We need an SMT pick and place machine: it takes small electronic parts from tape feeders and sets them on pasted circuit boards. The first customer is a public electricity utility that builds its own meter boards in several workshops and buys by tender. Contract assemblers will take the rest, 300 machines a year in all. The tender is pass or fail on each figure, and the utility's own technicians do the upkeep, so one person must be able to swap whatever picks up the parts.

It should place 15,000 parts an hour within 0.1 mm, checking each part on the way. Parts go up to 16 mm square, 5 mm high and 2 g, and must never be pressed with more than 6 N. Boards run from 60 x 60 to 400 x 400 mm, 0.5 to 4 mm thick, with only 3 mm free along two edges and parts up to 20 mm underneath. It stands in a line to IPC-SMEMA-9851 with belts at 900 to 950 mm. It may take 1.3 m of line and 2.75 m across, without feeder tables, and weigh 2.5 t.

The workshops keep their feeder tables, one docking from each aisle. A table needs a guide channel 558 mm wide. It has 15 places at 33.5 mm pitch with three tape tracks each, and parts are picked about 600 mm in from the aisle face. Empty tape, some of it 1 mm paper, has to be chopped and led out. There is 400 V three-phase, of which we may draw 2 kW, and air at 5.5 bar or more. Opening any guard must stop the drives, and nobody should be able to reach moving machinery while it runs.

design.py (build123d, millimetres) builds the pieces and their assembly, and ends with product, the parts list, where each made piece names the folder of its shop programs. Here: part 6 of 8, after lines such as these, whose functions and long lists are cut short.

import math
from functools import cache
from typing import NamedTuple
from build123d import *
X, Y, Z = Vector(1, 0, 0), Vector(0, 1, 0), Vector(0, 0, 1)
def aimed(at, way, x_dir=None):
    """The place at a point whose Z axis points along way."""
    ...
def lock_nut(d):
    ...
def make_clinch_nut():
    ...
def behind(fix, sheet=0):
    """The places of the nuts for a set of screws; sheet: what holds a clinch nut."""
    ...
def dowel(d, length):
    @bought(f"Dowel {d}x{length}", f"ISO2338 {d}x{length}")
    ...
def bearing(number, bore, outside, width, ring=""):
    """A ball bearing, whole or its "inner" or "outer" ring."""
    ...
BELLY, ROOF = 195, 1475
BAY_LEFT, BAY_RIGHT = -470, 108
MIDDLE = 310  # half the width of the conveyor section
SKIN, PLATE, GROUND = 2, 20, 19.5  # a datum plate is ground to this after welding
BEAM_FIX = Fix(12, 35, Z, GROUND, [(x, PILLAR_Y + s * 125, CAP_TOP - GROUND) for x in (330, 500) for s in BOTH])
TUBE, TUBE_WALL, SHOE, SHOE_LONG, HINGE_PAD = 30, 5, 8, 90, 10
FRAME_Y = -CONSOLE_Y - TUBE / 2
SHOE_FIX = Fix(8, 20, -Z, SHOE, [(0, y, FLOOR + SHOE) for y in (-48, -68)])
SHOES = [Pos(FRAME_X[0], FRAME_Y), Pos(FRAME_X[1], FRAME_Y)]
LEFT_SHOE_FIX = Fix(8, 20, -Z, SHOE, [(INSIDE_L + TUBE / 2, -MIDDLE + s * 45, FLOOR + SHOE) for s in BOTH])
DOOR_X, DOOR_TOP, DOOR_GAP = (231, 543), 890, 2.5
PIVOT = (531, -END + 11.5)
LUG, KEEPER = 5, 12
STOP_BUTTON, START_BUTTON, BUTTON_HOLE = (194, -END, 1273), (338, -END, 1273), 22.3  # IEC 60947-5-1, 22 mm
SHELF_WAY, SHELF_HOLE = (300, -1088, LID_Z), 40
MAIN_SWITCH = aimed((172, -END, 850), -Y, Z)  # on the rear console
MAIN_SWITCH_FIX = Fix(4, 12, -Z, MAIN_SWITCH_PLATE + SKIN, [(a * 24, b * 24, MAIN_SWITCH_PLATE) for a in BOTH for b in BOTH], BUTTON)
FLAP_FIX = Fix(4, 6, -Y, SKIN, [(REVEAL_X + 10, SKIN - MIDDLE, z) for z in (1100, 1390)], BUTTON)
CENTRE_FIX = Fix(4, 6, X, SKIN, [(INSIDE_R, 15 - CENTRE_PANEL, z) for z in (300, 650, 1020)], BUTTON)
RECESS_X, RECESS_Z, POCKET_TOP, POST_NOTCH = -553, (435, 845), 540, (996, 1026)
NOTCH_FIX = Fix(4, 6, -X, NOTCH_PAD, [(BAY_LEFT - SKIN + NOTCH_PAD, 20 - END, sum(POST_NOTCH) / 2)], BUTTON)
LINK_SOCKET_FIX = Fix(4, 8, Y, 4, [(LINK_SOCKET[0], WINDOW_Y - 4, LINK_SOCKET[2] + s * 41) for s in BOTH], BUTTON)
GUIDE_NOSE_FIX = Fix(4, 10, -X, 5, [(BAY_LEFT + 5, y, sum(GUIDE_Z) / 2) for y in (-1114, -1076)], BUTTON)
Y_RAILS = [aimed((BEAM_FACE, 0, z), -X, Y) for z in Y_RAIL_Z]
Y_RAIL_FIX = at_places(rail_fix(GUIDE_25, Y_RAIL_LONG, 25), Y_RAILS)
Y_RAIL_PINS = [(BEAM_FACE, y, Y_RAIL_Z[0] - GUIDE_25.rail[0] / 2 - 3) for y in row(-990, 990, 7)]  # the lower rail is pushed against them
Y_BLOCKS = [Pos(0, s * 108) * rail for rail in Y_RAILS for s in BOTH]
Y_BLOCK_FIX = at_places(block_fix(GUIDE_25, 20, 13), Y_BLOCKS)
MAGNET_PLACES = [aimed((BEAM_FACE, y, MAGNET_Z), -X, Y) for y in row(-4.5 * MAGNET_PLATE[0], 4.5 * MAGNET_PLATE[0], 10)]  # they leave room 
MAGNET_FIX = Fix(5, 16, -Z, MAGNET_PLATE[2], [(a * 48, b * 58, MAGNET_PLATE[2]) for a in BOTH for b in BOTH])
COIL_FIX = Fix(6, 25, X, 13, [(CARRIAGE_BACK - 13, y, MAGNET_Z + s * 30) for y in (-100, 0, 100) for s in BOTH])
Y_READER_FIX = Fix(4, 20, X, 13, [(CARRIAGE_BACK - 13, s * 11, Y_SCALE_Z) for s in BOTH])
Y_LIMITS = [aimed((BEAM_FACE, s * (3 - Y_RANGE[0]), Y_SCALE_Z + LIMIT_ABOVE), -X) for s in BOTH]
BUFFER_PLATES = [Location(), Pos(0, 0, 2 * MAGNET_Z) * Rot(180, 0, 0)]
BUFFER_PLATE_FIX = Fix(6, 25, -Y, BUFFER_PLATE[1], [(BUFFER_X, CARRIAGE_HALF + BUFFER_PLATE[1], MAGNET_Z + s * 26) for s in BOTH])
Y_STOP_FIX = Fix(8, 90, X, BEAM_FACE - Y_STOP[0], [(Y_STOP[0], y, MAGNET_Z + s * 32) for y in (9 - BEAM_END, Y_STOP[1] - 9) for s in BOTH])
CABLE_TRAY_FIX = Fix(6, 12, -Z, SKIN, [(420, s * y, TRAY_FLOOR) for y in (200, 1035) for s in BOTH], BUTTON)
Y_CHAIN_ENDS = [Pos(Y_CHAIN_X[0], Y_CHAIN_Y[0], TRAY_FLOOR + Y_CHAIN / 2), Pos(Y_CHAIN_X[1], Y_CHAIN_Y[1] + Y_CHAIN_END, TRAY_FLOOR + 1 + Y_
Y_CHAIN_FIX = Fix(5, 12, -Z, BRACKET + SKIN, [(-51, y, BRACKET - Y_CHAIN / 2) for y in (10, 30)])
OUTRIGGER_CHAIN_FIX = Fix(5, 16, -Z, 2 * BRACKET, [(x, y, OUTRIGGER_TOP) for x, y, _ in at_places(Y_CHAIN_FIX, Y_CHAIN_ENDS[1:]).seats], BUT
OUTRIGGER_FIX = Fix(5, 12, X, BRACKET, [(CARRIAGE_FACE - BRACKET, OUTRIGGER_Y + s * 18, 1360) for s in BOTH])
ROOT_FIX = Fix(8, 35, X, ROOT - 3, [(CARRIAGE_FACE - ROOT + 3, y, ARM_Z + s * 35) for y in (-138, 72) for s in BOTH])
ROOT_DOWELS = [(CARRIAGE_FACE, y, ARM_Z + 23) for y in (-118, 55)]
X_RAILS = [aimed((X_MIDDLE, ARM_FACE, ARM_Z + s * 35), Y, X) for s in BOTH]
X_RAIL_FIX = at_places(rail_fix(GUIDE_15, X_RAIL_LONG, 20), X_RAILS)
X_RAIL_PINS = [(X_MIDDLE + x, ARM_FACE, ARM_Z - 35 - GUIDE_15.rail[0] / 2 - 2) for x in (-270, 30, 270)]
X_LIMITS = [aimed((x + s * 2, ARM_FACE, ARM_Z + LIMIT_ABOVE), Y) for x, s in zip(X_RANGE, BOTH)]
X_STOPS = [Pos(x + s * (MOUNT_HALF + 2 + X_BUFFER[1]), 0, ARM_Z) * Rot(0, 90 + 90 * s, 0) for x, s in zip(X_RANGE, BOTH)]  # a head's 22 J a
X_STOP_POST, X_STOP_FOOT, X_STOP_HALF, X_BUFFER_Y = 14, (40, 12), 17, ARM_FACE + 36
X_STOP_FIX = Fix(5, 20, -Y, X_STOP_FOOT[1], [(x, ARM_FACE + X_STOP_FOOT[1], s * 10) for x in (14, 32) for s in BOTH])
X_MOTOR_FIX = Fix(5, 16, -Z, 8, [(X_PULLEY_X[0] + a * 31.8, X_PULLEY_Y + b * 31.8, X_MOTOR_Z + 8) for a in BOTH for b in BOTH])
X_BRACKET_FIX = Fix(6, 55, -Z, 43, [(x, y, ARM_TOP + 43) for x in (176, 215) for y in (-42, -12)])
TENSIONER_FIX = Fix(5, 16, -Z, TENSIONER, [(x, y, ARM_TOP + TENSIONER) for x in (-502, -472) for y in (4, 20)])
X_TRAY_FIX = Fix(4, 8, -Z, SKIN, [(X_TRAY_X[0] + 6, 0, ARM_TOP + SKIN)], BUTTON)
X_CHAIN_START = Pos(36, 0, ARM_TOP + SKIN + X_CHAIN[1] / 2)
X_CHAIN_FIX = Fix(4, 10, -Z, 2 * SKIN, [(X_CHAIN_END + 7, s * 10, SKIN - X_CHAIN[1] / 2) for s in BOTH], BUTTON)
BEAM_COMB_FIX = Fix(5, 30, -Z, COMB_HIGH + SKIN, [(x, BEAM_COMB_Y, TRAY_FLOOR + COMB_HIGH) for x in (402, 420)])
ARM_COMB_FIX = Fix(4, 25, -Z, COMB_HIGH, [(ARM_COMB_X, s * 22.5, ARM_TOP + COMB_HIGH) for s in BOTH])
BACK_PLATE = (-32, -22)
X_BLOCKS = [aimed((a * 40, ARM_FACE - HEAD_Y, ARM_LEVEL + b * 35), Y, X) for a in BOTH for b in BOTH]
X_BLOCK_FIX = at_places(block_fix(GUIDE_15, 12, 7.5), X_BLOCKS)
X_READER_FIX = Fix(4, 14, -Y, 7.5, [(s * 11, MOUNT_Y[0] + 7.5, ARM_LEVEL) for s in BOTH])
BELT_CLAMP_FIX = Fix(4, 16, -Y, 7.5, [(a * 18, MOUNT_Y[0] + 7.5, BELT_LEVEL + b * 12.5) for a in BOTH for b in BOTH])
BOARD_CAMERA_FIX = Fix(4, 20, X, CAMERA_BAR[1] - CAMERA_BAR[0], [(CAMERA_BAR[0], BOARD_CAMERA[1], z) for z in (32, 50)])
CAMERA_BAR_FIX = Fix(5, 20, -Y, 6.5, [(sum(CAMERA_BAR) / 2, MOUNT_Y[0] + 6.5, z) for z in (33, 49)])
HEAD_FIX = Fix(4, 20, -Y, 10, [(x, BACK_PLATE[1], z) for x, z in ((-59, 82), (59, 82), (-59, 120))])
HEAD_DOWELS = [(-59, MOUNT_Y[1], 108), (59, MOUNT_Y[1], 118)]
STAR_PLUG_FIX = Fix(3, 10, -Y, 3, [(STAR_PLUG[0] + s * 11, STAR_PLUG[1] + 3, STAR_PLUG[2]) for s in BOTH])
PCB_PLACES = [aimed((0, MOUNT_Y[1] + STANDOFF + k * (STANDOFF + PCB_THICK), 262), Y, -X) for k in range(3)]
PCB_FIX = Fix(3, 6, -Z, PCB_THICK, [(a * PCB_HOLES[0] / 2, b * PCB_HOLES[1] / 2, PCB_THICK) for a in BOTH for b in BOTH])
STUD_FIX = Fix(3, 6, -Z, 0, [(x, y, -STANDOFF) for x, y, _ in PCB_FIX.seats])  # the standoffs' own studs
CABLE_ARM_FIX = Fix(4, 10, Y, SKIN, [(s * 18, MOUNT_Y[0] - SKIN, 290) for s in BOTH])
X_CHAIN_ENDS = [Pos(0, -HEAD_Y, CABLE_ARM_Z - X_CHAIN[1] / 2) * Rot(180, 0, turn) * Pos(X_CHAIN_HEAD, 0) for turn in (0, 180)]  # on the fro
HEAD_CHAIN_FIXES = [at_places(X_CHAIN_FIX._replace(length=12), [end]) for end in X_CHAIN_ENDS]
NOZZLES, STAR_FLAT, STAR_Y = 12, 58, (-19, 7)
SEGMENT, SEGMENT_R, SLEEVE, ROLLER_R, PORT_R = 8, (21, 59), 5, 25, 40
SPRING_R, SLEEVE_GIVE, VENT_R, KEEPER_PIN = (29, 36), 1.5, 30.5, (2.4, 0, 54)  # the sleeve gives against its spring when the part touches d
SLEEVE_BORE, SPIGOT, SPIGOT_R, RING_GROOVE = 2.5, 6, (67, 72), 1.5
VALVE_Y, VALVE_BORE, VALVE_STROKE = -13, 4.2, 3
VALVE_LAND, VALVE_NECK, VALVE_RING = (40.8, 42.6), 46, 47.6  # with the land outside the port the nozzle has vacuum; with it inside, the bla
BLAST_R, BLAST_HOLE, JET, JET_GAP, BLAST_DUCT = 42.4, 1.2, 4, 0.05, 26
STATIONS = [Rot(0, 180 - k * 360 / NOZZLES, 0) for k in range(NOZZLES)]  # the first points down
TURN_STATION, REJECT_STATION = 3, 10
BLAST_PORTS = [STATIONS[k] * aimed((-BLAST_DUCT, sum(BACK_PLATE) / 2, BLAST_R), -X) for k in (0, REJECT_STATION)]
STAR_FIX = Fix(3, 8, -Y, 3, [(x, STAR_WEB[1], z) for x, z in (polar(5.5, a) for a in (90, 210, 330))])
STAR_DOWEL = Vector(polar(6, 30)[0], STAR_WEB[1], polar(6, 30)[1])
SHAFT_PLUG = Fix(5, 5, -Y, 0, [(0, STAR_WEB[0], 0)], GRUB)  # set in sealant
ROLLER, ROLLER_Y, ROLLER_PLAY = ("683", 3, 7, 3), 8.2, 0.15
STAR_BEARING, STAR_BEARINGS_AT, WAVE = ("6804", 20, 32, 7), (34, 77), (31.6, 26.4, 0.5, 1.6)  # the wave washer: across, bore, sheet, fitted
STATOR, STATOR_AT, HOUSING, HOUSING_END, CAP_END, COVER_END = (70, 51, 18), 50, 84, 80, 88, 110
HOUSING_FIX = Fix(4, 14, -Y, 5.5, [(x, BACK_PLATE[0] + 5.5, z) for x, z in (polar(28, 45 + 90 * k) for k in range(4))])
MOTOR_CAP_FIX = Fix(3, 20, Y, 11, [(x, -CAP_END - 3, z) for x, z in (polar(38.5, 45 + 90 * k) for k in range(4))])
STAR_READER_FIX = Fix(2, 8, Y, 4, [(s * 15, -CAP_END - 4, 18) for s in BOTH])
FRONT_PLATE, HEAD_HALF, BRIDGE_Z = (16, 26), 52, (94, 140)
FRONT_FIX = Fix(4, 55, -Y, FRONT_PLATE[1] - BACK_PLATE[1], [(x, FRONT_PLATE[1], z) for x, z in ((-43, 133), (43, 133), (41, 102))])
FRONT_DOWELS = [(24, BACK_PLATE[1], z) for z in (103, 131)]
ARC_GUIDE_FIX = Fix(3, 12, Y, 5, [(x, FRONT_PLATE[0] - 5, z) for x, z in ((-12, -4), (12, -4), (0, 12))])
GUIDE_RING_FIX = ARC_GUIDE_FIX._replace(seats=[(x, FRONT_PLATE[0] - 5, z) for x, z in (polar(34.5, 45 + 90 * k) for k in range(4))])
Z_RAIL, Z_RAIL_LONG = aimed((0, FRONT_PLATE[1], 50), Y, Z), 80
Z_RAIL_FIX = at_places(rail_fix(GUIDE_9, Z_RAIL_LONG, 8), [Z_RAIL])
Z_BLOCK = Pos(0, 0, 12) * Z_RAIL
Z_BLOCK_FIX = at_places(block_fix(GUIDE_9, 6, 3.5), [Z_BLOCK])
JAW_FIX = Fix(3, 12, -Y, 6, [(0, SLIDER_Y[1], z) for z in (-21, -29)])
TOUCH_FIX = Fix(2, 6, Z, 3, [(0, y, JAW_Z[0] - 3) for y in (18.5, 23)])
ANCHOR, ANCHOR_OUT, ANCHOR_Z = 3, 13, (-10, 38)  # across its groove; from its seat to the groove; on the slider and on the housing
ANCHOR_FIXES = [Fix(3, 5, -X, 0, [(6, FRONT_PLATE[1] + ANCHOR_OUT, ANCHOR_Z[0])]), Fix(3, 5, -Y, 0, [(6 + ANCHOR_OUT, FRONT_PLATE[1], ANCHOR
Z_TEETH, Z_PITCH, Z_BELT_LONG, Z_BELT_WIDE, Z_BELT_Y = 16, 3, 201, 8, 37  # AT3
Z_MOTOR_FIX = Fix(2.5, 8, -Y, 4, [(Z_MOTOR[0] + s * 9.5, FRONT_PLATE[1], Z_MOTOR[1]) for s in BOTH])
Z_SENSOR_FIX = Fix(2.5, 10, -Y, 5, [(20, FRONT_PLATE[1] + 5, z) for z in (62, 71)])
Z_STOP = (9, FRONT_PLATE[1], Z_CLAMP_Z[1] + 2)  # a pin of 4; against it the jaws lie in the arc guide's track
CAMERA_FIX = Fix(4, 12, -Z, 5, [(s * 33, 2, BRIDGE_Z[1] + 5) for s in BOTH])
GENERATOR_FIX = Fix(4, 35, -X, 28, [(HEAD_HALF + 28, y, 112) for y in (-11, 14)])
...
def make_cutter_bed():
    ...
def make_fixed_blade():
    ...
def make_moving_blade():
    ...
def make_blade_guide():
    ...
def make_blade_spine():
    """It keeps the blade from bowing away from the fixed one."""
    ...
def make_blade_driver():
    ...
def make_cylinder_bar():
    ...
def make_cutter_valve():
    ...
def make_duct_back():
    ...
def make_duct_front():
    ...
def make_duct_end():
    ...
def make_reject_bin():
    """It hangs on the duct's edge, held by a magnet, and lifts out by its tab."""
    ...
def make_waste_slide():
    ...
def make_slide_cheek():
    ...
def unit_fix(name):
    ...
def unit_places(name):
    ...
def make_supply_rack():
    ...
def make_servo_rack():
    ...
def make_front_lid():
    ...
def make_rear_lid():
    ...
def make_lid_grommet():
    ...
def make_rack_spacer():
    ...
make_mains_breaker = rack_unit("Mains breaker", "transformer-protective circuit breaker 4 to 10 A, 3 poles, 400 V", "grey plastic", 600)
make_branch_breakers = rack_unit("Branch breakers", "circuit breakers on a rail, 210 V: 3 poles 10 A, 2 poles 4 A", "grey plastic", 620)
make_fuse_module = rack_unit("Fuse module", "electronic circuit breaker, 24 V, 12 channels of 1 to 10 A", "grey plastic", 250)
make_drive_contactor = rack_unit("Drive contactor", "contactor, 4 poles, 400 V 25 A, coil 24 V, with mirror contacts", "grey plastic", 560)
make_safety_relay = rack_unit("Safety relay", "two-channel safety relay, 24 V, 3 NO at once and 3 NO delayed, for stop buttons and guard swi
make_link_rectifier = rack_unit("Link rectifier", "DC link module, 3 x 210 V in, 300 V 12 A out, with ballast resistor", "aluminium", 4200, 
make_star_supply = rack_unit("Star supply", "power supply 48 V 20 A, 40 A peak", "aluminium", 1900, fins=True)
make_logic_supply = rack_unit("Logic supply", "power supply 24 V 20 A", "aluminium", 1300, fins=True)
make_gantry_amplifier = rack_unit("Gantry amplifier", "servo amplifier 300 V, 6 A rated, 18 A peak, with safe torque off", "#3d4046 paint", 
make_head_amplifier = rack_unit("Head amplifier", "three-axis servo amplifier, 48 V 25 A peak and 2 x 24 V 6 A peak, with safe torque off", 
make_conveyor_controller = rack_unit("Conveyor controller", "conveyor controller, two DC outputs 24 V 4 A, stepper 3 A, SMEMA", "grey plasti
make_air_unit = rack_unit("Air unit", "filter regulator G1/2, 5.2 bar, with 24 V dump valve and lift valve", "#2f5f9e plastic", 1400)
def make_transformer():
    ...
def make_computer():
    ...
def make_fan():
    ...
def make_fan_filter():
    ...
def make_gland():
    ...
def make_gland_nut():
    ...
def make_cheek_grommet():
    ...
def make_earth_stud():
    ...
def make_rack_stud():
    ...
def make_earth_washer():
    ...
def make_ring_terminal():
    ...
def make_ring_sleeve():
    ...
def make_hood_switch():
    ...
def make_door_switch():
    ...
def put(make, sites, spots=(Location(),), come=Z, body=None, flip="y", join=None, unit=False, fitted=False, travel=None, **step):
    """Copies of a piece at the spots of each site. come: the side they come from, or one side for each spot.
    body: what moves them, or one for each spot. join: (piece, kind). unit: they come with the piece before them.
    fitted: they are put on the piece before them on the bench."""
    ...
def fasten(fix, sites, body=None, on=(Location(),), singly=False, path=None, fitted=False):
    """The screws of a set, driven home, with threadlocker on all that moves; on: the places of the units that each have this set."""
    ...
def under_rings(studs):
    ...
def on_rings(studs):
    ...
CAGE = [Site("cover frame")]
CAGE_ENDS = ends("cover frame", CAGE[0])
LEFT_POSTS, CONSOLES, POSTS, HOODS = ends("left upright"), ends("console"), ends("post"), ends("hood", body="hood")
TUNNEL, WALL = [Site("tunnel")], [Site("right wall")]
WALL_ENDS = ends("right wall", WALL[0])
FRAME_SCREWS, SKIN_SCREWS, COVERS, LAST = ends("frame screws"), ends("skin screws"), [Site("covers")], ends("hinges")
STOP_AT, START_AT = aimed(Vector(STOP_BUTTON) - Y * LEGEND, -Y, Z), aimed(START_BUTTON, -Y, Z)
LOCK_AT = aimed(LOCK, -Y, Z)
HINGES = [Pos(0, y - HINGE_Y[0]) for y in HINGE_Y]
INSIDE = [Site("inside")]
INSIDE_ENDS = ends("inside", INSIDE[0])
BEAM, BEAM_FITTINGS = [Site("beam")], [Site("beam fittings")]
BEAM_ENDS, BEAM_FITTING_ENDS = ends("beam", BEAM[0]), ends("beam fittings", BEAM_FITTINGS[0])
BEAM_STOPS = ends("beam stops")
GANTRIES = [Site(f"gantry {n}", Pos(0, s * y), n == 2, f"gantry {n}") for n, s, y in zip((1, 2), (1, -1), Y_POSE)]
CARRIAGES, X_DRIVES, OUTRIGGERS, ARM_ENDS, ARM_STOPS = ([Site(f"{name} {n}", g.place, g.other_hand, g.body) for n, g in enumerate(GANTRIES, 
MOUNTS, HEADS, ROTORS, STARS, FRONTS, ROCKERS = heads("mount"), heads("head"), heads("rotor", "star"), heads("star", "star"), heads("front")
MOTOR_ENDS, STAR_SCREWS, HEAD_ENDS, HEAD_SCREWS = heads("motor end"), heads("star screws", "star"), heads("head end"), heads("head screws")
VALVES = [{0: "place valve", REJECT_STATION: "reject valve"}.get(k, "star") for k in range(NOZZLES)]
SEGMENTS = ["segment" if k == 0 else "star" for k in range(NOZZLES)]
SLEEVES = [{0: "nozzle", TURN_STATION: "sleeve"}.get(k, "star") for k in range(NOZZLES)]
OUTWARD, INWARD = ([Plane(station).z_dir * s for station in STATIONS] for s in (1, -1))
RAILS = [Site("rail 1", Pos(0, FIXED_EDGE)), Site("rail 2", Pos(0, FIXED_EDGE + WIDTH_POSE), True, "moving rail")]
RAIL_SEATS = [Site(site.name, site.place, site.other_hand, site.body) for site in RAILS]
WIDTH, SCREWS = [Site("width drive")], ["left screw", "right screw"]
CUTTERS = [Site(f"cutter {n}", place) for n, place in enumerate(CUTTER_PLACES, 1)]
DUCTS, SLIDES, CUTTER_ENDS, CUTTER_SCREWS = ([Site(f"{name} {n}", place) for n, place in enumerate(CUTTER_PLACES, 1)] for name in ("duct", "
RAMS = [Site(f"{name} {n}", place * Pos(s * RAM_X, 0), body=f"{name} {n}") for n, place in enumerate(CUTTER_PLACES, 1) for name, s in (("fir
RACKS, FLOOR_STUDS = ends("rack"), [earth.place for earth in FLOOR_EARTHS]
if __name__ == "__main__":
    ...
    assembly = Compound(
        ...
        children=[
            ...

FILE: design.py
            *put(bearing(*SCREW_BEARING, "outer"), RAILS[:1], [aimed((x, SCREW_ENDS[0] - FIXED_EDGE, SCREW_Z), Y) for x in LEG_X], Y, join=("Fixed rail", "press")),  # Bearing 608 outer
            *put(bearing(*SCREW_BEARING, "inner"), RAILS[:1], [aimed((x, SCREW_ENDS[0] - FIXED_EDGE, SCREW_Z), Y) for x in LEG_X], body=SCREWS, unit=True),  # Bearing 608 inner
            *fasten(STOOL_FIX, RAIL_SEATS[:1], on=LEGS, singly=True),  # Cap screw M4x45
            *fasten(WIDTH_BLOCK_FIX, RAIL_SEATS[1:], on=LEGS, singly=True),  # Cap screw M4x12
            *put(make_width_nut, RAIL_SEATS[1:], LEGS, -Y, flip="x"),  # Width nut
            *fasten(NUT_FIX, RAIL_SEATS[1:], on=LEGS),  # Cap screw M4x14
            *put(make_width_screw, WIDTH, [Pos(x, 0) for x in LEG_X], Y, SCREWS),  # Width screw
            *put(bearing(*SCREW_BEARING, "inner"), WIDTH, [aimed((x, POST_FACE, SCREW_Z), Y) for x in LEG_X], Y, SCREWS, join=("Width screw", "press")),  # Bearing 608 inner
            *put(bearing(*SCREW_BEARING, "outer"), WIDTH, [aimed((x, POST_FACE, SCREW_Z), Y) for x in LEG_X], unit=True),  # Bearing 608 outer
            *put(make_screw_post, WIDTH, SCREW_POSTS, (Y * 50, Z * 200), join=("Bearing 608 outer", "press")),  # Screw post
            *fasten(POST_FIX, WIDTH, on=SCREW_POSTS),  # Cap screw M5x25
            *put(make_link_pulley, WIDTH, LINK_PULLEYS, Y, SCREWS),  # Link pulley
            *fasten(LINK_SETS[0], WIDTH, SCREWS, LINK_PULLEYS),  # Set screw M4x6
            *put(make_link_belt, WIDTH, [aimed((LEG_X[0], LINK_BELT_Y, SCREW_Z), Y, X)], in_place="threaded"),  # Link belt
            *put(make_stepper_post, WIDTH, [STEPPER_POST], (Y * 20, Z * 200)),  # Stepper post
            *fasten(POST_FIX, WIDTH, on=[STEPPER_POST]),  # Cap screw M5x25
            *put(make_width_motor, WIDTH, [STEPPER_POST], Y),  # Width motor
            *put(make_width_motor_shaft, WIDTH, [STEPPER_POST], body="right screw", unit=True),  # Width motor shaft
            *fasten(LINK_SETS[1], WIDTH, "right screw", LINK_PULLEYS[1:]),  # Set screw M4x6
            *fasten(STEPPER_FIX, WIDTH, on=[STEPPER_POST]),  # Cap screw M4x12
            *put(make_pin_magnet, WIDTH, SUPPORT_PINS, body="table", join=("Lift table-1", "magnet")),  # Pin magnet
            *put(make_support_pin, WIDTH, SUPPORT_PINS, body="table", join=("Pin magnet", "glue")),  # Support pin
            *put(make_board_in_work, WIDTH, come=-X, body="board", travel=800),  # Board in work
            # Tape cutters
            *put(make_cutter_bed, CUTTERS),  # Cutter bed
            *put(make_fixed_blade, CUTTERS),  # Fixed blade
            *fasten(FIXED_BLADE_FIX, CUTTERS),  # Cap screw M6x16
            *put(make_blade_guide, CUTTERS, [Location(), Pos(0, 2 * BLADE_GUIDE_Y) * Rot(0, 0, 180)]),  # Blade guide
            *fasten(BLADE_GUIDE_FIX, CUTTERS),  # Cap screw M5x30
            *fasten(opposite(BLADE_GUIDE_FIX), CUTTERS),  # Cap screw M5x30
            *put(make_moving_blade, CUTTERS, come=-Y, body="blade"),  # Moving blade
            *put(make_blade_spine, CUTTERS, body="blade"),  # Blade spine
            *fasten(SPINE_FIX, CUTTERS, "blade"),  # Cap screw M5x35
            *put(make_cylinder_bar, CUTTERS),  # Cylinder bar
            *fasten(CUT_BAR_FIX, CUTTERS),  # Cap screw M6x25
            *put(make_cutter_cylinder, RAMS, [CUT_CYLINDER], body="frame"),  # Cutter cylinder
            *put(make_cutter_rod, RAMS, [CUT_CYLINDER], unit=True),  # Cutter rod
            *put(make_blade_driver, RAMS, come=Y),  # Blade driver
            *put(dowel(DRIVER_PIN, 16), RAMS, [Pos(0, BLADE_PINS[0][1], BLADE_Z + 0.1)], -Z, join=("Blade driver", "press")),  # Dowel 8x16
            *fasten(ROD_FIX, RAMS),  # Cap screw M8x25
            *fasten(CYLINDER_FIX, CUTTER_ENDS, on=CUT_CYLINDERS),  # Cap screw M6x20
            *put(make_cutter_valve, CUTTERS, come=-Z),  # Cutter valve
            *fasten(CUT_VALVE_FIX, CUTTERS),  # Cap screw M4x40
            *put(make_standoff, CUTTERS, [CUTTER_PCB * Pos(p) for p in STUD_FIX.seats], -Z),  # Standoff
            *put(make_cutter_board, CUTTERS, [CUTTER_PCB], -Z),  # Cutter board
            *fasten(PCB_FIX, CUTTERS, on=[CUTTER_PCB]),  # Cap screw M3x6
            *put(make_waste_slide, SLIDES),  # Waste slide
            *put(make_slide_cheek, SLIDES, [Pos(SLIDE_HALF, 0), Pos(-SLIDE_HALF - THIN, 0)], [X, -X], join=("Waste slide", "weld")),  # Slide cheek
            *put(make_duct_back, DUCTS),  # Duct back
            *put(make_duct_end, DUCTS, [Pos(DUCT_HALF, 0), Pos(-DUCT_HALF - SKIN, 0)], [X, -X], join=("Duct back", "weld")),  # Duct end
            *put(make_duct_front, DUCTS, come=-Y, join=("Duct end", "weld")),  # Duct front
            *put(make_reject_bin, DUCTS),  # Reject bin
            *put(make_bin_magnet, DUCTS, [BIN_MAGNET], -Y, join=[("Reject bin", "glue"), ("Duct back", "magnet")], fitted=True, travel=20),  # Bin magnet
            *fasten(SLIDE_FIX, CUTTER_SCREWS),  # Button screw M5x10
            *fasten(SEAT_FIX, CUTTER_SCREWS),  # Cap screw M8x25
            *fasten(DUCT_FIX, CUTTER_SCREWS),  # Button screw M5x10
            # Electrics
            *put(make_rack_spacer, RACKS, [aimed(Vector(p) + Y * RACK, Y) for p in RACK_FIX.seats], -Y),  # Rack spacer
            *put(make_supply_rack, RACKS[:1], come=-Y),  # Supply rack
            *put(make_rack_stud, RACKS[:1], [RACK_EARTH.place * Pos(0, 0, -RACK)], Y, join=("Supply rack", "press"), fitted=True, travel=20),  # Rack stud
            *put(make_servo_rack, RACKS[1:], come=-Y),  # Servo rack
            *put(make_rack_stud, RACKS[1:], [RACK_EARTH.place * Pos(0, 0, -RACK)], Y, join=("Servo rack", "press"), fitted=True, travel=20),  # Rack stud
            *fasten(RACK_FIX, RACKS),  # Cap screw M6x30
            *put(make_mains_breaker, RACKS[:1], unit_places("Mains breaker"), -Y),  # Mains breaker
            *fasten(unit_fix("Mains breaker"), RACKS[:1], on=unit_places("Mains breaker")),  # Cap screw M4x6
            *put(make_branch_breakers, RACKS[:1], unit_places("Branch breakers"), -Y),  # Branch breakers
            *fasten(unit_fix("Branch breakers"), RACKS[:1], on=unit_places("Branch breakers")),  # Cap screw M4x6
            *put(make_fuse_module, RACKS[:1], unit_places("Fuse module"), -Y),  # Fuse module
            *fasten(unit_fix("Fuse module"), RACKS[:1], on=unit_places("Fuse module")),  # Cap screw M4x6
            *put(make_drive_contactor, RACKS[:1], unit_places("Drive contactor"), -Y),  # Drive contactor
            *fasten(unit_fix("Drive contactor"), RACKS[:1], on=unit_places("Drive contactor")),  # Cap screw M4x6
            *put(make_safety_relay, RACKS[:1], unit_places("Safety relay"), -Y),  # Safety relay
            *fasten(unit_fix("Safety relay"), RACKS[:1], on=unit_places("Safety relay")),  # Cap screw M4x6
            *put(make_link_rectifier, RACKS[:1], unit_places("Link rectifier"), -Y),  # Link rectifier
            *fasten(unit_fix("Link rectifier"), RACKS[:1], on=unit_places("Link rectifier")),  # Cap screw M4x6
            *put(make_star_supply, RACKS[:1], unit_places("Star supply"), -Y),  # Star supply
            *fasten(unit_fix("Star supply"), RACKS[:1], on=unit_places("Star supply")),  # Cap screw M4x6
            *put(make_logic_supply, RACKS[:1], unit_places("Logic supply"), -Y),  # Logic supply
            *fasten(unit_fix("Logic supply"), RACKS[:1], on=unit_places("Logic supply")),  # Cap screw M4x6
            *put(make_gantry_amplifier, RACKS[1:], unit_places("Gantry amplifier"), -Y, flip="z"),  # Gantry amplifier
            *fasten(unit_fix("Gantry amplifier"), RACKS[1:], on=unit_places("Gantry amplifier")),  # Cap screw M4x6
            *put(make_head_amplifier, RACKS[1:], unit_places("Head amplifier"), -Y, flip="z"),  # Head amplifier
            *fasten(unit_fix("Head amplifier"), RACKS[1:], on=unit_places("Head amplifier")),  # Cap screw M4x6
            *put(make_conveyor_controller, RACKS[1:], unit_places("Conveyor controller"), -Y, flip="z"),  # Conveyor controller
            *fasten(unit_fix("Conveyor controller"), RACKS[1:], on=unit_places("Conveyor controller")),  # Cap screw M4x6
            *put(make_air_unit, RACKS[1:], unit_places("Air unit"), -Y, flip="z"),  # Air unit
            *fasten(unit_fix("Air unit"), RACKS[1:], on=unit_places("Air unit")),  # Cap screw M4x6
            *put(make_earth_washer, RACKS, [RACK_EARTH.place], -Y, travel=14),  # Earth washer
            *put(make_ring_terminal, RACKS, under_rings([RACK_EARTH.place]), -Y, travel=14),  # Earth terminal
            *put(make_ring_sleeve, RACKS, under_rings([RACK_EARTH.place]), unit=True),  # Earth sleeve
            *put(lock_nut(5), RACKS, on_rings([RACK_EARTH.place]), -Y, travel=12),  # Lock nut M5
            *put(make_front_lid, RACKS[:1], come=-Y),  # Front lid
            *put(make_rear_lid, RACKS[1:], come=-Y, flip=None),  # Rear lid
            *put(make_lid_grommet, RACKS[1:], fitted=True, travel=20),  # Lid grommet
            *fasten(LID_FIX, RACKS),  # Button screw M5x10
            *put(make_earth_washer, INSIDE, [MAIN_EARTH.place], Z, travel=14),  # Earth washer
            *put(make_ring_terminal, INSIDE, under_rings([MAIN_EARTH.place]), Z, travel=14),  # Earth terminal
            *put(make_ring_sleeve, INSIDE, under_rings([MAIN_EARTH.place]), unit=True),  # Earth sleeve
            *fasten(EARTH_FIX, INSIDE, on=[MAIN_EARTH.place]),  # Cap screw M5x8
            *put(make_earth_washer, INSIDE_ENDS, FLOOR_STUDS, Z, travel=14),  # Earth washer
            *put(make_ring_terminal, INSIDE_ENDS, under_rings(FLOOR_STUDS), Z, travel=14),  # Earth terminal
            *put(make_ring_sleeve, INSIDE_ENDS, under_rings(FLOOR_STUDS), unit=True),  # Earth sleeve
            *fasten(FLOOR_EARTH_FIX, INSIDE_ENDS),  # Cap screw M5x8
            *put(make_transformer, INSIDE),  # Transformer
            *fasten(TRANSFORMER_FIX, INSIDE),  # Cap screw M8x20
            *put(make_computer, INSIDE),  # Computer
            *fasten(COMPUTER_FIX, INSIDE),  # Cap screw M6x16
            *put(make_fan, INSIDE, FAN_PLACES),  # Fan
            *fasten(FAN_FIX, INSIDE, on=FAN_PLACES),  # Cap screw M4x45
            *put(make_fan_filter, INSIDE, FAN_PLACES, -Z, travel=60),  # Fan filter
            *fasten(FILTER_FIX, INSIDE, on=FAN_PLACES),  # Button screw M4x10
            *put(make_door_switch, INSIDE_ENDS, flip="x"),  # Door switch
            *fasten(DOOR_SWITCH_FIX, INSIDE_ENDS),  # Cap screw M4x30
            *put(make_cheek_grommet, INSIDE_ENDS, [aimed((BAY_RIGHT + PLATE, *CHEEK_WAY), -X)], X),  # Cheek grommet
            *put(make_gland, INSIDE, [Pos(p) for p in FLOOR_GLANDS]),  # Gland
            *put(make_gland_nut, INSIDE, [Pos(x, y, BELLY - 6) for x, y, _ in FLOOR_GLANDS], -Z),  # Gland nut
            # Y beam
            *put(make_beam_tube, BEAM),  # Beam tube
            *put(make_rail_plate, BEAM, come=-X, join=("Beam tube", "weld")),  # Rail plate
            *put(make_beam_foot, BEAM_ENDS, come=-Z, join=[("Beam tube-1", "weld"), ("Rail plate-1", "weld")]),  # Beam foot
            *fasten(BEAM_FIX, BEAM_FITTING_ENDS),  # Cap screw M12x35

            *put(dowel(6, 16), BEAM_FITTINGS, [aimed(Vector(p) - X * 5, X) for p in Y_RAIL_PINS], -X, join=("Rail plate-1", "press")),  # Dowel 6x16
            *put(make_y_rail, BEAM_FITTINGS, Y_RAILS, -X),  # Y rail
            *fasten(Y_RAIL_FIX, BEAM_FITTINGS),  # Cap screw M6x25
            *put(make_y_scale, BEAM_FITTINGS, come=-X, join=("Rail plate-1", "glue")),  # Y scale
            *put(make_limit_magnet, BEAM_FITTINGS, Y_LIMITS, -X),  # Limit magnet
            *put(make_magnet_plate, BEAM_FITTINGS, MAGNET_PLACES, [-X] * len(MAGNET_PLACES)),  # Magnet plate
            *fasten(MAGNET_FIX, BEAM_FITTINGS, on=MAGNET_PLACES),  # Cap screw M5x16
            *put(make_beam_cable_tray, BEAM_FITTINGS),  # Beam cable tray
            *fasten(CABLE_TRAY_FIX, BEAM_FITTINGS),  # Button screw M6x12
            *put(make_beam_comb, BEAM_STOPS),  # Beam comb
            *fasten(BEAM_COMB_FIX, BEAM_STOPS),  # Cap screw M5x30
            *put(make_y_chain_end, BEAM_STOPS, Y_CHAIN_ENDS[:1]),  # Y chain end
            *fasten(Y_CHAIN_FIX, BEAM_STOPS, on=Y_CHAIN_ENDS[:1]),  # Cap screw M5x12
            *put(make_y_stop, BEAM_STOPS, come=-X, flip="z"),  # Y stop
            *fasten(Y_STOP_FIX, BEAM_STOPS),  # Cap screw M8x90
            *put(make_y_buffer, BEAM_STOPS, [aimed(STOP_BUFFER, Y)], Y),  # Buffer 40
            # Gantries: a carriage gets its coil on the bench, and is run on to the rails from their ends
            *put(make_front_carriage, CARRIAGES[:1]),  # Front carriage
            *put(make_rear_carriage, CARRIAGES[1:], flip=None),  # Rear carriage
            *put(make_y_block, CARRIAGES, Y_BLOCKS, X),  # Y block
            *fasten(Y_BLOCK_FIX, CARRIAGES),  # Cap screw M6x20
            *put(make_y_coil, CARRIAGES, come=X),  # Y coil
            *fasten(COIL_FIX, CARRIAGES),  # Cap screw M6x25
            *put(make_y_reader, CARRIAGES, come=X),  # Y reader
            *fasten(Y_READER_FIX, CARRIAGES),  # Cap screw M4x20
            *put(make_buffer_plate, CARRIAGES, BUFFER_PLATES, [Y, -Y]),  # Buffer plate
            *fasten(BUFFER_PLATE_FIX, CARRIAGES, on=BUFFER_PLATES[:1]),  # Cap screw M6x25
            *fasten(BUFFER_PLATE_FIX, CARRIAGES, on=BUFFER_PLATES[1:]),  # Cap screw M6x25
            *put(make_y_buffer, CARRIAGES, [aimed(GANTRY_BUFFER, Y)], Y),  # Buffer 40
            *put(dowel(6, 20), CARRIAGES[:1], [aimed(Vector(p) - X * 10, X) for p in ROOT_DOWELS], -X, join=("Front carriage", "press")),  # Dowel 6x20
            *put(dowel(6, 20), CARRIAGES[1:], [aimed(Vector(p) - X * 10, X) for p in ROOT_DOWELS], -X, join=("Rear carriage", "press")),  # Dowel 6x20
            *put(make_front_arm, GANTRIES[:1], come=-X),  # Front arm
            *put(make_rear_arm, GANTRIES[1:], come=-X, flip=None),  # Rear arm
            *fasten(ROOT_FIX, GANTRIES),  # Cap screw M8x35
            *put(dowel(4, 10), GANTRIES[:1], [aimed(Vector(p) - Y * 6, Y) for p in X_RAIL_PINS], Y, join=("Front arm", "press")),  # Dowel 4x10
            *put(dowel(4, 10), GANTRIES[1:], [aimed(Vector(p) - Y * 6, Y) for p in X_RAIL_PINS], Y, join=("Rear arm", "press")),  # Dowel 4x10
            *put(make_x_rail, GANTRIES, X_RAILS, Y),  # X rail
            *fasten(X_RAIL_FIX, GANTRIES),  # Cap screw M4x20
            *put(make_x_scale, GANTRIES[:1], come=Y, join=("Front arm", "glue")),  # X scale
            *put(make_x_scale, GANTRIES[1:], come=Y, join=("Rear arm", "glue")),  # X scale
            *put(make_limit_magnet, GANTRIES, X_LIMITS, Y),  # Limit magnet
            *put(make_arm_cable_tray, GANTRIES),  # Arm cable tray
            *fasten(X_TRAY_FIX, GANTRIES),  # Button screw M4x8
            *put(make_x_chain_end, GANTRIES, [X_CHAIN_START]),  # X chain end
            *fasten(X_CHAIN_FIX, GANTRIES, on=[X_CHAIN_START]),  # Button screw M4x10
            *put(make_arm_comb, GANTRIES, flip="x"),  # Arm comb
            *fasten(ARM_COMB_FIX, GANTRIES),  # Cap screw M4x25
            *put(make_motor_bracket, GANTRIES[:1]),  # Motor bracket
            *put(make_rear_motor_bracket, GANTRIES[1:], flip=None),  # Rear motor bracket
            *fasten(X_BRACKET_FIX, GANTRIES),  # Cap screw M6x55
            *put(make_x_motor, X_DRIVES, [X_MOTOR_AT]),  # X motor
            *put(make_x_motor_shaft, X_DRIVES, [X_MOTOR_AT], body="X rotor", unit=True),  # X motor shaft
            *put(make_x_pulley, X_DRIVES, [X_PULLEY_AT], -Z, "X rotor"),  # X pulley
            *fasten(X_PULLEY_SET, X_DRIVES, "X rotor", [X_PULLEY_AT]),  # Set screw M4x4
            *fasten(X_MOTOR_FIX, ARM_ENDS),  # Cap screw M5x16
            *put(make_cable_outrigger, OUTRIGGERS),  # Cable outrigger
            *put(make_y_chain_end, OUTRIGGERS, Y_CHAIN_ENDS[1:], -Z),  # Y chain end
            *fasten(OUTRIGGER_CHAIN_FIX, OUTRIGGERS),  # Button screw M5x16
            *put(lock_nut(5), OUTRIGGERS, behind(OUTRIGGER_CHAIN_FIX), -Z),  # Lock nut M5
            *fasten(OUTRIGGER_FIX, ARM_ENDS),  # Cap screw M5x12
            *put(make_belt_tensioner, ARM_ENDS, flip="z"),  # Belt tensioner
            *fasten(TENSIONER_FIX, ARM_ENDS),  # Cap screw M5x16
            *put(make_x_idler_stud, ARM_ENDS, [X_IDLER_AT]),  # X idler stud
            *put(make_x_idler_wheel, ARM_ENDS, [X_IDLER_AT], body="X idler", unit=True),  # X idler wheel
            *put(make_x_belt, ARM_ENDS, [X_IDLER_AT], in_place="threaded"),  # X belt
            # Head mounts
            *put(make_x_block, MOUNTS[:1], X_BLOCKS[2:] + X_BLOCKS[:2], [-X] * 4),  # X block
            *put(make_x_block, MOUNTS[1:], X_BLOCKS, [X] * 4),  # X block
            *put(make_belt_clamp, MOUNTS),  # Belt clamp
            *put(make_x_reader, MOUNTS, come=Y),  # X reader
            *put(make_head_mount, MOUNTS, come=Y),  # Head mount
            *fasten(X_BLOCK_FIX, MOUNTS),  # Cap screw M4x12
            *fasten(X_READER_FIX, MOUNTS),  # Cap screw M4x14
            *fasten(BELT_CLAMP_FIX, MOUNTS),  # Cap screw M4x16
            *put(make_camera_bar, MOUNTS, come=-Z),  # Camera bar
            *fasten(CAMERA_BAR_FIX, MOUNTS),  # Cap screw M5x20
            *put(make_board_camera, MOUNTS, come=-Z),  # Board camera
            *fasten(BOARD_CAMERA_FIX, MOUNTS),  # Cap screw M4x20
            *put(dowel(4, 16), MOUNTS, [aimed(Vector(p) - Y * 8, Y) for p in HEAD_DOWELS], Y, join=("Head mount", "press")),  # Dowel 4x16
            *put(make_star_plug, MOUNTS, come=Y),  # Star plug
            *fasten(STAR_PLUG_FIX, MOUNTS),  # Cap screw M3x10
            *put(make_cable_arm, MOUNTS),  # Cable arm
            *put(make_x_chain_end, MOUNTS[:1], X_CHAIN_ENDS[:1], -Z, fitted=True, travel=80),  # X chain end
            *put(make_x_chain_end, MOUNTS[1:], X_CHAIN_ENDS[1:], -Z, fitted=True, travel=80),  # X chain end
            *fasten(HEAD_CHAIN_FIXES[0], MOUNTS[:1], fitted=True),  # Button screw M4x12
            *fasten(HEAD_CHAIN_FIXES[1], MOUNTS[1:], fitted=True),  # Button screw M4x12
            *put(lock_nut(4), MOUNTS[:1], behind(HEAD_CHAIN_FIXES[0]), fitted=True, travel=10),  # Lock nut M4
            *put(lock_nut(4), MOUNTS[1:], behind(HEAD_CHAIN_FIXES[1]), fitted=True, travel=10),  # Lock nut M4
            *fasten(CABLE_ARM_FIX, MOUNTS),  # Cap screw M4x10
            *put(make_standoff, MOUNTS, [PCB_PLACES[0] * Pos(p) for p in STUD_FIX.seats], Y),  # Standoff
            *put(make_distributor_board, MOUNTS, PCB_PLACES[:1], Y),  # Distributor board
            *put(make_standoff, MOUNTS, [PCB_PLACES[1] * Pos(p) for p in STUD_FIX.seats], Y),  # Standoff
            *put(make_vision_board, MOUNTS, PCB_PLACES[1:2], Y),  # Vision board
            *put(make_standoff, MOUNTS, [PCB_PLACES[2] * Pos(p) for p in STUD_FIX.seats], Y),  # Standoff
            *put(make_processor_board, MOUNTS, PCB_PLACES[2:], Y),  # Processor board
            *fasten(PCB_FIX, MOUNTS, on=PCB_PLACES[2:]),  # Cap screw M3x6
            *put(make_x_stop, ARM_STOPS, X_STOPS, Y, flip="z"),  # X stop
            *fasten(X_STOP_FIX, ARM_STOPS, on=X_STOPS, path=(Y * 100, Z * 600)),  # Cap screw M5x20
            *put(make_x_buffer, ARM_STOPS, [stop * aimed((0, X_BUFFER_Y, 0), X) for stop in X_STOPS], [X, -X]),  # Buffer 30
            # Heads: star motor
            *put(make_star_motor_housing, HEADS),  # Star motor housing
            *put(make_head_back_plate, HEADS, come=Y),  # Head back plate
            *fasten(HOUSING_FIX, HEADS),  # Cap screw M4x14
            *put(make_blast_jet, HEADS, [STATIONS[k] * aimed((0, BACK_PLATE[1], BLAST_R), Y) for k in (0, REJECT_STATION)], Y, join=("Head back plate", "press")),  # Blast jet
            *put(make_blast_fitting, HEADS, BLAST_PORTS, [Plane(port).z_dir for port in BLAST_PORTS]),  # Blast fitting
            *put(bearing(*STAR_BEARING, "outer"), HEADS, [BACKWARD * Pos(0, 0, STAR_BEARINGS_AT[0])], -Y),  # Bearing 6804 outer
            *put(bearing(*STAR_BEARING, "inner"), HEADS, [BACKWARD * Pos(0, 0, STAR_BEARINGS_AT[0])], body="star", unit=True),  # Bearing 6804 inner
            *put(make_star_stator, HEADS, [BACKWARD * Pos(0, 0, STATOR_AT)], -Y, join=("Star motor housing", "glue")),  # Star stator
            *put(make_star_windings, HEADS, [BACKWARD * Pos(0, 0, STATOR_AT)], unit=True),  # Star windings
            *put(make_star_shaft, ROTORS),  # Star shaft
            *fasten(SHAFT_PLUG, ROTORS),  # Set screw M5x5
            *put(dowel(3, 8), ROTORS, [aimed(STAR_DOWEL, -Y)], Y, join=("Star shaft", "press")),  # Dowel 3x8
            *put(make_star_rotor, ROTORS, [BACKWARD * Pos(0, 0, STATOR_AT)], Y, join=("Star shaft", "glue")),  # Star rotor
            *put(bearing(*STAR_BEARING, "inner"), ROTORS, [BACKWARD * Pos(0, 0, STAR_BEARINGS_AT[1])], -Y, join=("Star shaft", "press")),  # Bearing 6804 inner
            *put(bearing(*STAR_BEARING, "outer"), ROTORS, [BACKWARD * Pos(0, 0, STAR_BEARINGS_AT[1])], body="head", unit=True),  # Bearing 6804 outer
            *put(make_wave_washer, MOTOR_ENDS, [BACKWARD * Pos(0, 0, STAR_BEARINGS_AT[1] + STAR_BEARING[3])], -Y),  # Wave washer
            *put(make_star_motor_cap, MOTOR_ENDS, come=-Y),  # Star motor cap
            *put(make_star_reader, MOTOR_ENDS, come=-Y),  # Star reader
            *fasten(STAR_READER_FIX, MOTOR_ENDS),  # Cap screw M2x8
            *put(make_star_disc, MOTOR_ENDS, come=-Y, body="star"),  # Star disc
            *put(make_tail_seal, MOTOR_ENDS, [BACKWARD * Pos(0, 0, TAIL_SEAL)], -Y, "star"),  # O-ring 9.5x1.5
            *put(make_nose_seal, MOTOR_ENDS, [BACKWARD * Pos(0, 0, at) for at in NOSE_SEALS[::-1]], [Y, Y], "star"),  # O-ring 17.5x1.5
            *put(make_encoder_cover, MOTOR_ENDS, come=-Y),  # Encoder cover
            *fasten(MOTOR_CAP_FIX, MOTOR_ENDS),  # Cap screw M3x20
            *put(make_push_in_fitting, MOTOR_ENDS, [BACKWARD * Pos(0, 0, COVER_END)], -Y),  # Push-in fitting
            # Heads: star
            *put(make_star, STARS),  # Star
            *put(make_valve_plunger, STARS, [station * Pos(0, VALVE_Y, 0) for station in STATIONS], OUTWARD, VALVES),  # Valve plunger
            *put(make_valve_ring, STARS, [station * Pos(0, VALVE_Y, VALVE_RING) for station in STATIONS], INWARD, VALVES, fitted=True, travel=9),  # O-ring 2.5x1
            *put(make_segment, STARS, STATIONS, OUTWARD, SEGMENTS),  # Segment
            *put(make_sleeve_spring, STARS, [station * Pos(0, 0, SPRING_R[0]) for station in STATIONS], OUTWARD, SEGMENTS, fitted=True, travel=35),  # Sleeve spring
            *put(make_sleeve, STARS, STATIONS, OUTWARD, SLEEVES, fitted=True, travel=30),  # Sleeve
            *put(make_keeper_pin, STARS, [station * aimed(KEEPER_PIN, Y) for station in STATIONS], [Y] * NOZZLES, SEGMENTS, join=("Segment", "press"), fitted=True, travel=10),  # Keeper pin
            *put(make_sleeve_disc, STARS, STATIONS, OUTWARD, SLEEVES, join=("Sleeve", "glue")),  # Sleeve disc
            *put(make_nozzle_ring, STARS, [station * Pos(0, 0, sum(SPIGOT_R) / 2) for station in STATIONS], OUTWARD, SLEEVES),  # O-ring 4.5x1
            *put(make_ic_nozzle, STARS, STATIONS[::3], OUTWARD[::3], SLEEVES[::3]),  # IC nozzle
            *put(make_nozzle, STARS, STATIONS[1::3], OUTWARD[1::3], SLEEVES[1::3]),  # Nozzle
            *put(make_chip_nozzle, STARS, STATIONS[2::3], OUTWARD[2::3], SLEEVES[2::3]),  # Chip nozzle
            *put(dowel(3, 14), STARS, [station * aimed((0, -2.4, ROLLER_R), Y) for station in STATIONS], Y, SEGMENTS, join=("Segment", "press")),  # Dowel 3x14
            *put(bearing(*ROLLER), STARS, [station * aimed((0, ROLLER_Y, ROLLER_R), Y) for station in STATIONS], Y, SEGMENTS, join=("Dowel 3x14", "press")),  # Bearing 683
            *fasten(STAR_FIX, STAR_SCREWS),  # Cap screw M3x8
            *put(dowel(4, 16), STAR_SCREWS, [aimed(Vector(p) - Y * 8, Y) for p in FRONT_DOWELS], Y, "head"),  # Dowel 4x16
            # Heads: front housing with the Z drive
            *put(make_head_front_housing, FRONTS),  # Head front housing
            *put(dowel(6, 16), FRONTS, [aimed((0, FRONT_PLATE[1] - 16, 0), Y)], -Y, join=("Head front housing", "press")),  # Dowel 6x16
            *put(make_arc_guide, FRONTS, come=-Y),  # Arc guide
            *fasten(ARC_GUIDE_FIX, FRONTS),  # Cap screw M3x12
            *put(make_guide_ring, FRONTS, come=-Y),  # Guide ring
            *fasten(GUIDE_RING_FIX, FRONTS),  # Cap screw M3x12
            *put(make_z_rail, FRONTS, [Z_RAIL], Y),  # Z rail
            *fasten(Z_RAIL_FIX, FRONTS),  # Cap screw M3x8
            *put(make_z_block, FRONTS, [Z_BLOCK], Z, "jaw"),  # Z block
            *put(make_upper_jaw, FRONTS, come=Y, body="jaw"),  # Upper jaw
            *put(make_lower_jaw, FRONTS, come=-Y, body="jaw"),  # Lower jaw
            *put(make_touch_sensor, FRONTS, come=-Z, body="jaw", fitted=True, travel=30),  # Touch sensor
            *fasten(TOUCH_FIX, FRONTS, "jaw", fitted=True),  # Cap screw M2x6
            *put(make_z_slider, FRONTS, come=Y, body="jaw"),  # Z slider
            *fasten(Z_BLOCK_FIX, FRONTS, "jaw"),  # Cap screw M3x6
            *fasten(JAW_FIX, FRONTS, "jaw"),  # Cap screw M3x12
            *put(dowel(4, 24), FRONTS, [aimed(Vector(Z_STOP) - Y * 8, Y)], Y, join=("Head front housing", "press")),  # Dowel 4x24
            *put(make_spring_anchor, FRONTS, [aimed(fix.seats[0], -fix.way) for fix in ANCHOR_FIXES], [X, Y], ["jaw", "head"]),  # Spring anchor
            *put(make_z_spring, FRONTS, [Pos(6 + ANCHOR_OUT, FRONT_PLATE[1] + ANCHOR_OUT, ANCHOR_Z[0] + ANCHOR / 2)], Y, "jaw"),  # Z spring
            *put(make_z_motor, FRONTS, [Z_MOTOR_AT], -Y),  # Z motor
            *put(make_z_motor_shaft, FRONTS, [aimed(Z_MOTOR_AT.position, Y, Z)], body="Z rotor", unit=True),  # Z motor shaft
            *fasten(Z_MOTOR_FIX, FRONTS),  # Cap screw M2.5x8
            *put(make_z_pulley, FRONTS, [Z_HUB_AT], Y, "Z rotor"),  # Z pulley
            *fasten(Z_PULLEY_SET, FRONTS, "Z rotor", [Z_HUB_AT]),  # Set screw M3x3
            *put(make_z_idler_stud, FRONTS, [Z_IDLER_AT], Y),  # Z idler stud
            *put(make_z_idler_wheel, FRONTS, [Z_IDLER_AT * Rot(0, 0, 180 / Z_TEETH)], body="Z idler", unit=True),  # Z idler wheel
            *put(make_z_belt, FRONTS, [Z_PULLEY_AT], in_place="threaded"),  # Z belt
            *put(make_z_belt_clamp, FRONTS, come=(-X * 2, Y * 30), body="jaw"),  # Z belt clamp
            *fasten(Z_CLAMP_FIX, FRONTS, "jaw"),  # Cap screw M2x8
            *put(make_z_sensor, FRONTS, come=Y),  # Z sensor
            *fasten(Z_SENSOR_FIX, FRONTS),  # Cap screw M2.5x10
            *put(make_sleeve_reader, FRONTS, come=-Y),  # Sleeve reader
            *fasten(SLEEVE_READER_FIX, FRONTS),  # Cap screw M2.5x14
            *put(make_component_camera, FRONTS),  # Component camera
            *put(make_camera_lighting, FRONTS, unit=True),  # Camera lighting
            *fasten(CAMERA_FIX, FRONTS),  # Cap screw M4x12
            *put(make_vacuum_generator, FRONTS, come=X),  # Vacuum generator
            *put(make_silencer, FRONTS, come=Y),  # Silencer
            *fasten(GENERATOR_FIX, FRONTS),  # Cap screw M4x35
            *fasten(FRONT_FIX, HEAD_ENDS),  # Cap screw M4x55
            *put(make_head_cover, HEAD_ENDS, come=Y),  # Head cover
            *fasten(COVER_FIX, HEAD_ENDS),  # Cap screw M3x6
            *put(make_valve_drive, HEAD_ENDS, [STATIONS[0], STATIONS[REJECT_STATION]], -Y),  # Valve drive
            *put(make_valve_finger, HEAD_ENDS, [STATIONS[0], STATIONS[REJECT_STATION]], body=["place finger", "reject finger"], unit=True),  # Valve finger
            *fasten(VALVE_DRIVE_FIX, HEAD_ENDS, on=[STATIONS[0], STATIONS[REJECT_STATION]]),  # Cap screw M3x25
            *put(make_swivel_drive, HEAD_ENDS, come=-Y),  # Swivel drive
            *put(make_swivel_shaft, HEAD_ENDS, body="rocker", unit=True),  # Swivel shaft
            *fasten(SWIVEL_FIX, HEAD_ENDS),  # Cap screw M3x25
            # Heads: turning station
            *put(make_rocker, ROCKERS),  # Rocker

            *put(make_dp_motor, ROCKERS, [DP_MOTOR_AT], X),  # Turning motor
            *put(make_dp_motor_shaft, ROCKERS, [DP_MOTOR_AT], body="turning rotor", unit=True),  # Turning motor shaft
            *fasten(DP_MOTOR_FIX, ROCKERS),  # Cap screw M2x10
            *put(bearing(*ROLLER, "outer"), ROCKERS, WHEEL_BEARINGS, [-X, X], join=("Rocker", "press")),  # Bearing 683 outer
            *put(bearing(*ROLLER, "inner"), ROCKERS, WHEEL_BEARINGS, [-X, X], "wheel", unit=True),  # Bearing 683 inner
            *put(make_dp_pulley, ROCKERS, DP_PULLEYS_AT[:1], -X, "turning rotor"),  # Turning pulley
            *fasten(DP_PULLEY_SET, ROCKERS, "turning rotor", DP_PULLEYS_AT[:1]),  # Set screw M2x2.5
            *put(make_dp_pulley, ROCKERS, DP_PULLEYS_AT[1:], -X, "wheel"),  # Turning pulley
            *put(make_dp_belt, ROCKERS, DP_PULLEYS_AT[:1], in_place="threaded"),  # Turning belt
            *put(make_turning_wheel, ROCKERS, [WHEEL_AT], -X, "wheel"),  # Turning wheel
            *fasten(DP_PULLEY_SET, ROCKERS, "wheel", DP_PULLEYS_AT[1:]),  # Set screw M2x2.5
            *put(make_tyre, ROCKERS, [WHEEL_AT], -X, "wheel"),  # O-ring 12x2
            *fasten(ROCKER_SET, HEAD_SCREWS, "rocker"),  # Set screw M3x6
            *fasten(HEAD_FIX, HEAD_SCREWS, path=(Y * 120, Z * 600)),  # Cap screw M4x20
            # Cover frame
            *put(make_hinge_rail, CAGE),  # Hinge rail
            *put(make_frame_tie, CAGE_ENDS, [Pos(0, FRAME_Y), Pos(0, -MIDDLE - TUBE)], join=("Hinge rail-1", "weld")),  # Frame tie
            *put(make_eave_rail, CAGE, come=X, join=[(f"Frame tie-{n}", "weld") for n in (1, 2, 3, 4)]),  # Eave rail
            *put(make_frame_upright, CAGE_ENDS, come=-Z, join=("Eave rail-1", "weld")),  # Frame upright
            *put(make_bay_upright, CAGE_ENDS, come=-Z, join=("Hinge rail-1", "weld")),  # Bay upright
            *put(make_frame_shoe, CAGE_ENDS, SHOES[:1], -Z, flip="x", join=("Bay upright", "weld")),  # Frame shoe
            *put(make_frame_shoe, CAGE_ENDS, SHOES[1:], -Z, flip="x", join=("Frame upright", "weld")),  # Frame shoe
            *put(make_hinge_pad, CAGE_ENDS, HINGES, join=("Hinge rail-1", "weld")),  # Hinge pad
            *put(make_frame_strut_lug, CAGE_ENDS, come=Y, join=("Bay upright", "weld")),  # Frame strut lug
            *put(make_earth_stud, CAGE_ENDS, [FRAME_EARTH.place], -Y, join=("Frame strut lug", "weld")),  # Earth stud
            *put(make_ring_terminal, CAGE_ENDS, under_rings([FRAME_EARTH.place]), -Y, travel=14),  # Earth terminal
            *put(make_ring_sleeve, CAGE_ENDS, under_rings([FRAME_EARTH.place]), unit=True),  # Earth sleeve
            *put(lock_nut(5), CAGE_ENDS, on_rings([FRAME_EARTH.place]), -Y, travel=12),  # Lock nut M5
            *put(make_earth_stud, CAGE_ENDS, [UPRIGHT_EARTH.place], -X, join=("Frame upright", "weld")),  # Earth stud
            *put(make_ring_terminal, CAGE_ENDS, under_rings([UPRIGHT_EARTH.place]), -X, travel=14),  # Earth terminal
            *put(make_ring_sleeve, CAGE_ENDS, under_rings([UPRIGHT_EARTH.place]), unit=True),  # Earth sleeve
            *put(lock_nut(5), CAGE_ENDS, on_rings([UPRIGHT_EARTH.place]), -X, travel=12),  # Lock nut M5
            *put(make_left_shoe, LEFT_POSTS),  # Left shoe
            *put(make_left_upright, LEFT_POSTS, join=("Left shoe", "weld")),  # Left upright
            *put(make_hood_switch, LEFT_POSTS, come=-Y),  # Hood switch
            *fasten(HOOD_SWITCH_FIX, LEFT_POSTS),  # Cap screw M4x30
            *fasten(SHOE_FIX, FRAME_SCREWS, on=SHOES),  # Cap screw M8x20
            *fasten(LEFT_SHOE_FIX, FRAME_SCREWS),  # Cap screw M8x20
            # Right-hand wall
            *put(make_centre_panel, WALL),  # Centre panel
            *put(make_centre_panel_strip, WALL_ENDS, come=-X, join=("Centre panel-1", "weld")),  # Centre panel strip
            *put(make_front_side_panel, WALL_ENDS[:1], come=-X),  # Front side panel
            *put(make_rear_side_panel, WALL_ENDS[1:], come=-X, flip=None),  # Rear side panel
            *put(make_clinch_nut, WALL_ENDS[:1], behind(FLAP_FIX, SKIN), -Y, join=("Front side panel", "press")),  # Clinch nut
            *put(make_clinch_nut, WALL_ENDS[1:], behind(FLAP_FIX, SKIN), -Y, join=("Rear side panel", "press")),  # Clinch nut
            *put(make_earth_stud, WALL_ENDS[:1], [PANEL_EARTH.place], -X, join=("Front side panel", "weld")),  # Earth stud
            *put(make_earth_stud, WALL_ENDS[1:], [PANEL_EARTH.place], -X, join=("Rear side panel", "weld")),  # Earth stud
            *put(make_ring_terminal, WALL_ENDS, under_rings([PANEL_EARTH.place]), -X, travel=14),  # Earth terminal
            *put(make_ring_sleeve, WALL_ENDS, under_rings([PANEL_EARTH.place]), unit=True),  # Earth sleeve
            *put(lock_nut(5), WALL_ENDS, on_rings([PANEL_EARTH.place]), -X, travel=12),  # Lock nut M5
            *fasten(CENTRE_FIX, WALL_ENDS),  # Button screw M4x6
            *put(make_centre_cover, WALL, come=-X),  # Centre cover
            *fasten(FLAP_FIX, WALL_ENDS),  # Button screw M4x6
            # Bay posts
            *put(make_front_post_panel, POSTS[:1]),  # Front post panel
            *put(make_rear_post_panel, POSTS[1:], flip=None),  # Rear post panel
            *put(make_recess_end, POSTS[:1], [Pos(0, 0, RECESS_Z[0] - SKIN), Pos(0, 0, RECESS_Z[1])], Y, join=("Front post panel", "weld")),  # Recess end
            *put(make_recess_end, POSTS[1:], [Pos(0, 0, RECESS_Z[0] - SKIN), Pos(0, 0, RECESS_Z[1])], Y, flip="z", join=("Rear post panel", "weld")),  # Recess end
            *put(make_front_recess, POSTS[:1], come=Y, join=("Front post panel", "weld")),  # Front recess
            *put(make_rear_recess, POSTS[1:], come=Y, flip=None, join=("Rear post panel", "weld")),  # Rear recess
            *put(make_plug_pocket, POSTS[:1], come=X, join=("Front recess", "weld")),  # Plug pocket
            *put(make_rear_plug_pocket, POSTS[1:], come=X, flip=None, join=("Rear recess", "weld")),  # Rear plug pocket
            *put(make_notch_plate, POSTS[:1], come=Y, join=("Front post panel", "weld")),  # Notch plate
            *put(make_notch_plate, POSTS[1:], come=Y, flip="z", join=("Rear post panel", "weld")),  # Notch plate
            *put(make_notch_pad, POSTS, come=X, flip="z"),  # Notch pad
            *fasten(NOTCH_FIX, POSTS),  # Button screw M4x6
            *put(make_clinch_nut, POSTS[:1], behind(GUIDE_NOSE_FIX, SKIN), -X, join=("Front post panel", "press")),  # Clinch nut
            *put(make_clinch_nut, POSTS[1:], behind(GUIDE_NOSE_FIX, SKIN), -X, join=("Rear post panel", "press")),  # Clinch nut
            *put(make_clinch_nut, POSTS[:1], behind(LINK_SOCKET_FIX, SKIN), Y, join=("Front recess", "press")),  # Clinch nut
            *put(make_clinch_nut, POSTS[1:], behind(LINK_SOCKET_FIX, SKIN), Y, join=("Rear recess", "press")),  # Clinch nut
            *put(make_link_socket, POSTS, come=-Y, flip="x"),  # Link socket
            *fasten(LINK_SOCKET_FIX, POSTS),  # Button screw M4x8
            # Consoles
            *put(make_front_console, CONSOLES[:1]),  # Front console
            *put(make_rear_console, CONSOLES[1:], flip=None),  # Rear console
            *put(make_console_cap, CONSOLES[:1], join=("Front console", "weld")),  # Console cap
            *put(make_console_cap, CONSOLES[1:], flip="z", join=("Rear console", "weld")),  # Console cap
            *put(make_console_shelf, CONSOLES[:1], come=Y, join=("Front console", "weld")),  # Console shelf
            *put(make_console_shelf, CONSOLES[1:], come=Y, flip="z", join=("Rear console", "weld")),  # Console shelf
            *put(make_shelf_grommet, CONSOLES, [Pos(SHELF_WAY)]),  # Shelf grommet
            *put(make_clinch_nut, CONSOLES[:1], behind(on_cheek(GUIDE_NOSE_FIX), SKIN), X, join=("Front console", "press")),  # Clinch nut
            *put(make_clinch_nut, CONSOLES[1:], behind(on_cheek(GUIDE_NOSE_FIX), SKIN), X, join=("Rear console", "press")),  # Clinch nut
            *put(make_door_lug, CONSOLES[:1], [Pos(0, 0, BELLY), Pos(0, 0, DOOR_TOP - 2)], Y, join=("Front console", "weld")),  # Door lug
            *put(make_door_lug, CONSOLES[1:], [Pos(0, 0, BELLY), Pos(0, 0, DOOR_TOP - 2)], Y, flip="z", join=("Rear console", "weld")),  # Door lug
            *put(make_lock_keeper, CONSOLES[:1], come=Y, join=("Front console", "weld")),  # Lock keeper
            *put(make_lock_keeper, CONSOLES[1:], come=Y, flip="x", join=("Rear console", "weld")),  # Lock keeper
            *put(make_front_door, CONSOLES[:1], come=-Y, body="door"),  # Front door
            *put(make_rear_door, CONSOLES[1:], come=-Y, body="door", flip=None),  # Rear door
            *put(dowel(6, 12), CONSOLES, [Pos(*PIVOT, BELLY), Pos(*PIVOT, DOOR_TOP + LUG - 14)], [-Z, Z], join=("Door lug", "press")),  # Dowel 6x12
            *put(make_lock_barrel, CONSOLES, [LOCK_AT], -Y, "door"),  # Lock barrel
            *put(make_lock_plug, CONSOLES, [LOCK_AT], body="lock", unit=True),  # Lock plug
            *put(make_lock_nut, CONSOLES, [LOCK_AT * Pos(0, 0, -SKIN - 4)], Y, "door"),  # Lock nut
            *put(make_lock_cam, CONSOLES, [LOCK_AT], Y, "lock"),  # Lock cam
            *fasten(CAM_FIX, CONSOLES, "lock", [LOCK_AT]),  # Button screw M5x8
            *put(make_earth_stud, CONSOLES[:1], [CONSOLE_EARTH.place], Y, join=("Front console", "weld")),  # Earth stud
            *put(make_earth_stud, CONSOLES[1:], [CONSOLE_EARTH.place], Y, join=("Rear console", "weld")),  # Earth stud
            *put(make_ring_terminal, CONSOLES, under_rings([CONSOLE_EARTH.place]), Y, travel=14),  # Earth terminal
            *put(make_ring_sleeve, CONSOLES, under_rings([CONSOLE_EARTH.place]), unit=True),  # Earth sleeve
            *put(lock_nut(5), CONSOLES, on_rings([CONSOLE_EARTH.place]), Y, travel=12),  # Lock nut M5
            *put(make_earth_stud, CONSOLES[:1], [DOOR_EARTH.place], Y, "door", join=("Front door", "weld")),  # Earth stud
            *put(make_earth_stud, CONSOLES[1:], [DOOR_EARTH.place], Y, "door", join=("Rear door", "weld")),  # Earth stud
            *put(make_ring_terminal, CONSOLES, under_rings([DOOR_EARTH.place]), Y, "door", travel=14),  # Earth terminal
            *put(make_ring_sleeve, CONSOLES, under_rings([DOOR_EARTH.place]), body="door", unit=True),  # Earth sleeve
            *put(lock_nut(5), CONSOLES, on_rings([DOOR_EARTH.place]), Y, "door", travel=12),  # Lock nut M5
            *put(make_stop_legend, CONSOLES, [STOP_AT * Pos(0, 0, -LEGEND)], -Y),  # Stop legend
            *put(make_stop_body, CONSOLES, [STOP_AT], -Y),  # Stop body
            *put(make_stop_head, CONSOLES, [STOP_AT], unit=True),  # Stop head
            *put(make_start_button, CONSOLES, [START_AT], -Y),  # Start button
            *put(make_button_nut, CONSOLES, [aimed(Vector(p) + Y * SKIN, Y) for p in (STOP_BUTTON, START_BUTTON)], Y),  # Button nut
            *put(make_stop_contacts, CONSOLES, [STOP_AT], Y),  # Stop contacts
            *put(make_start_contacts, CONSOLES, [START_AT], Y),  # Start contacts
            *put(make_main_switch, CONSOLES[1:], [MAIN_SWITCH], Y),  # Main switch
            *put(make_switch_plate, CONSOLES[1:], [MAIN_SWITCH], -Y),  # Switch plate
            *put(make_switch_handle, CONSOLES[1:], [MAIN_SWITCH], unit=True),  # Switch handle
            *fasten(MAIN_SWITCH_FIX, CONSOLES[1:], on=[MAIN_SWITCH]),  # Button screw M4x12
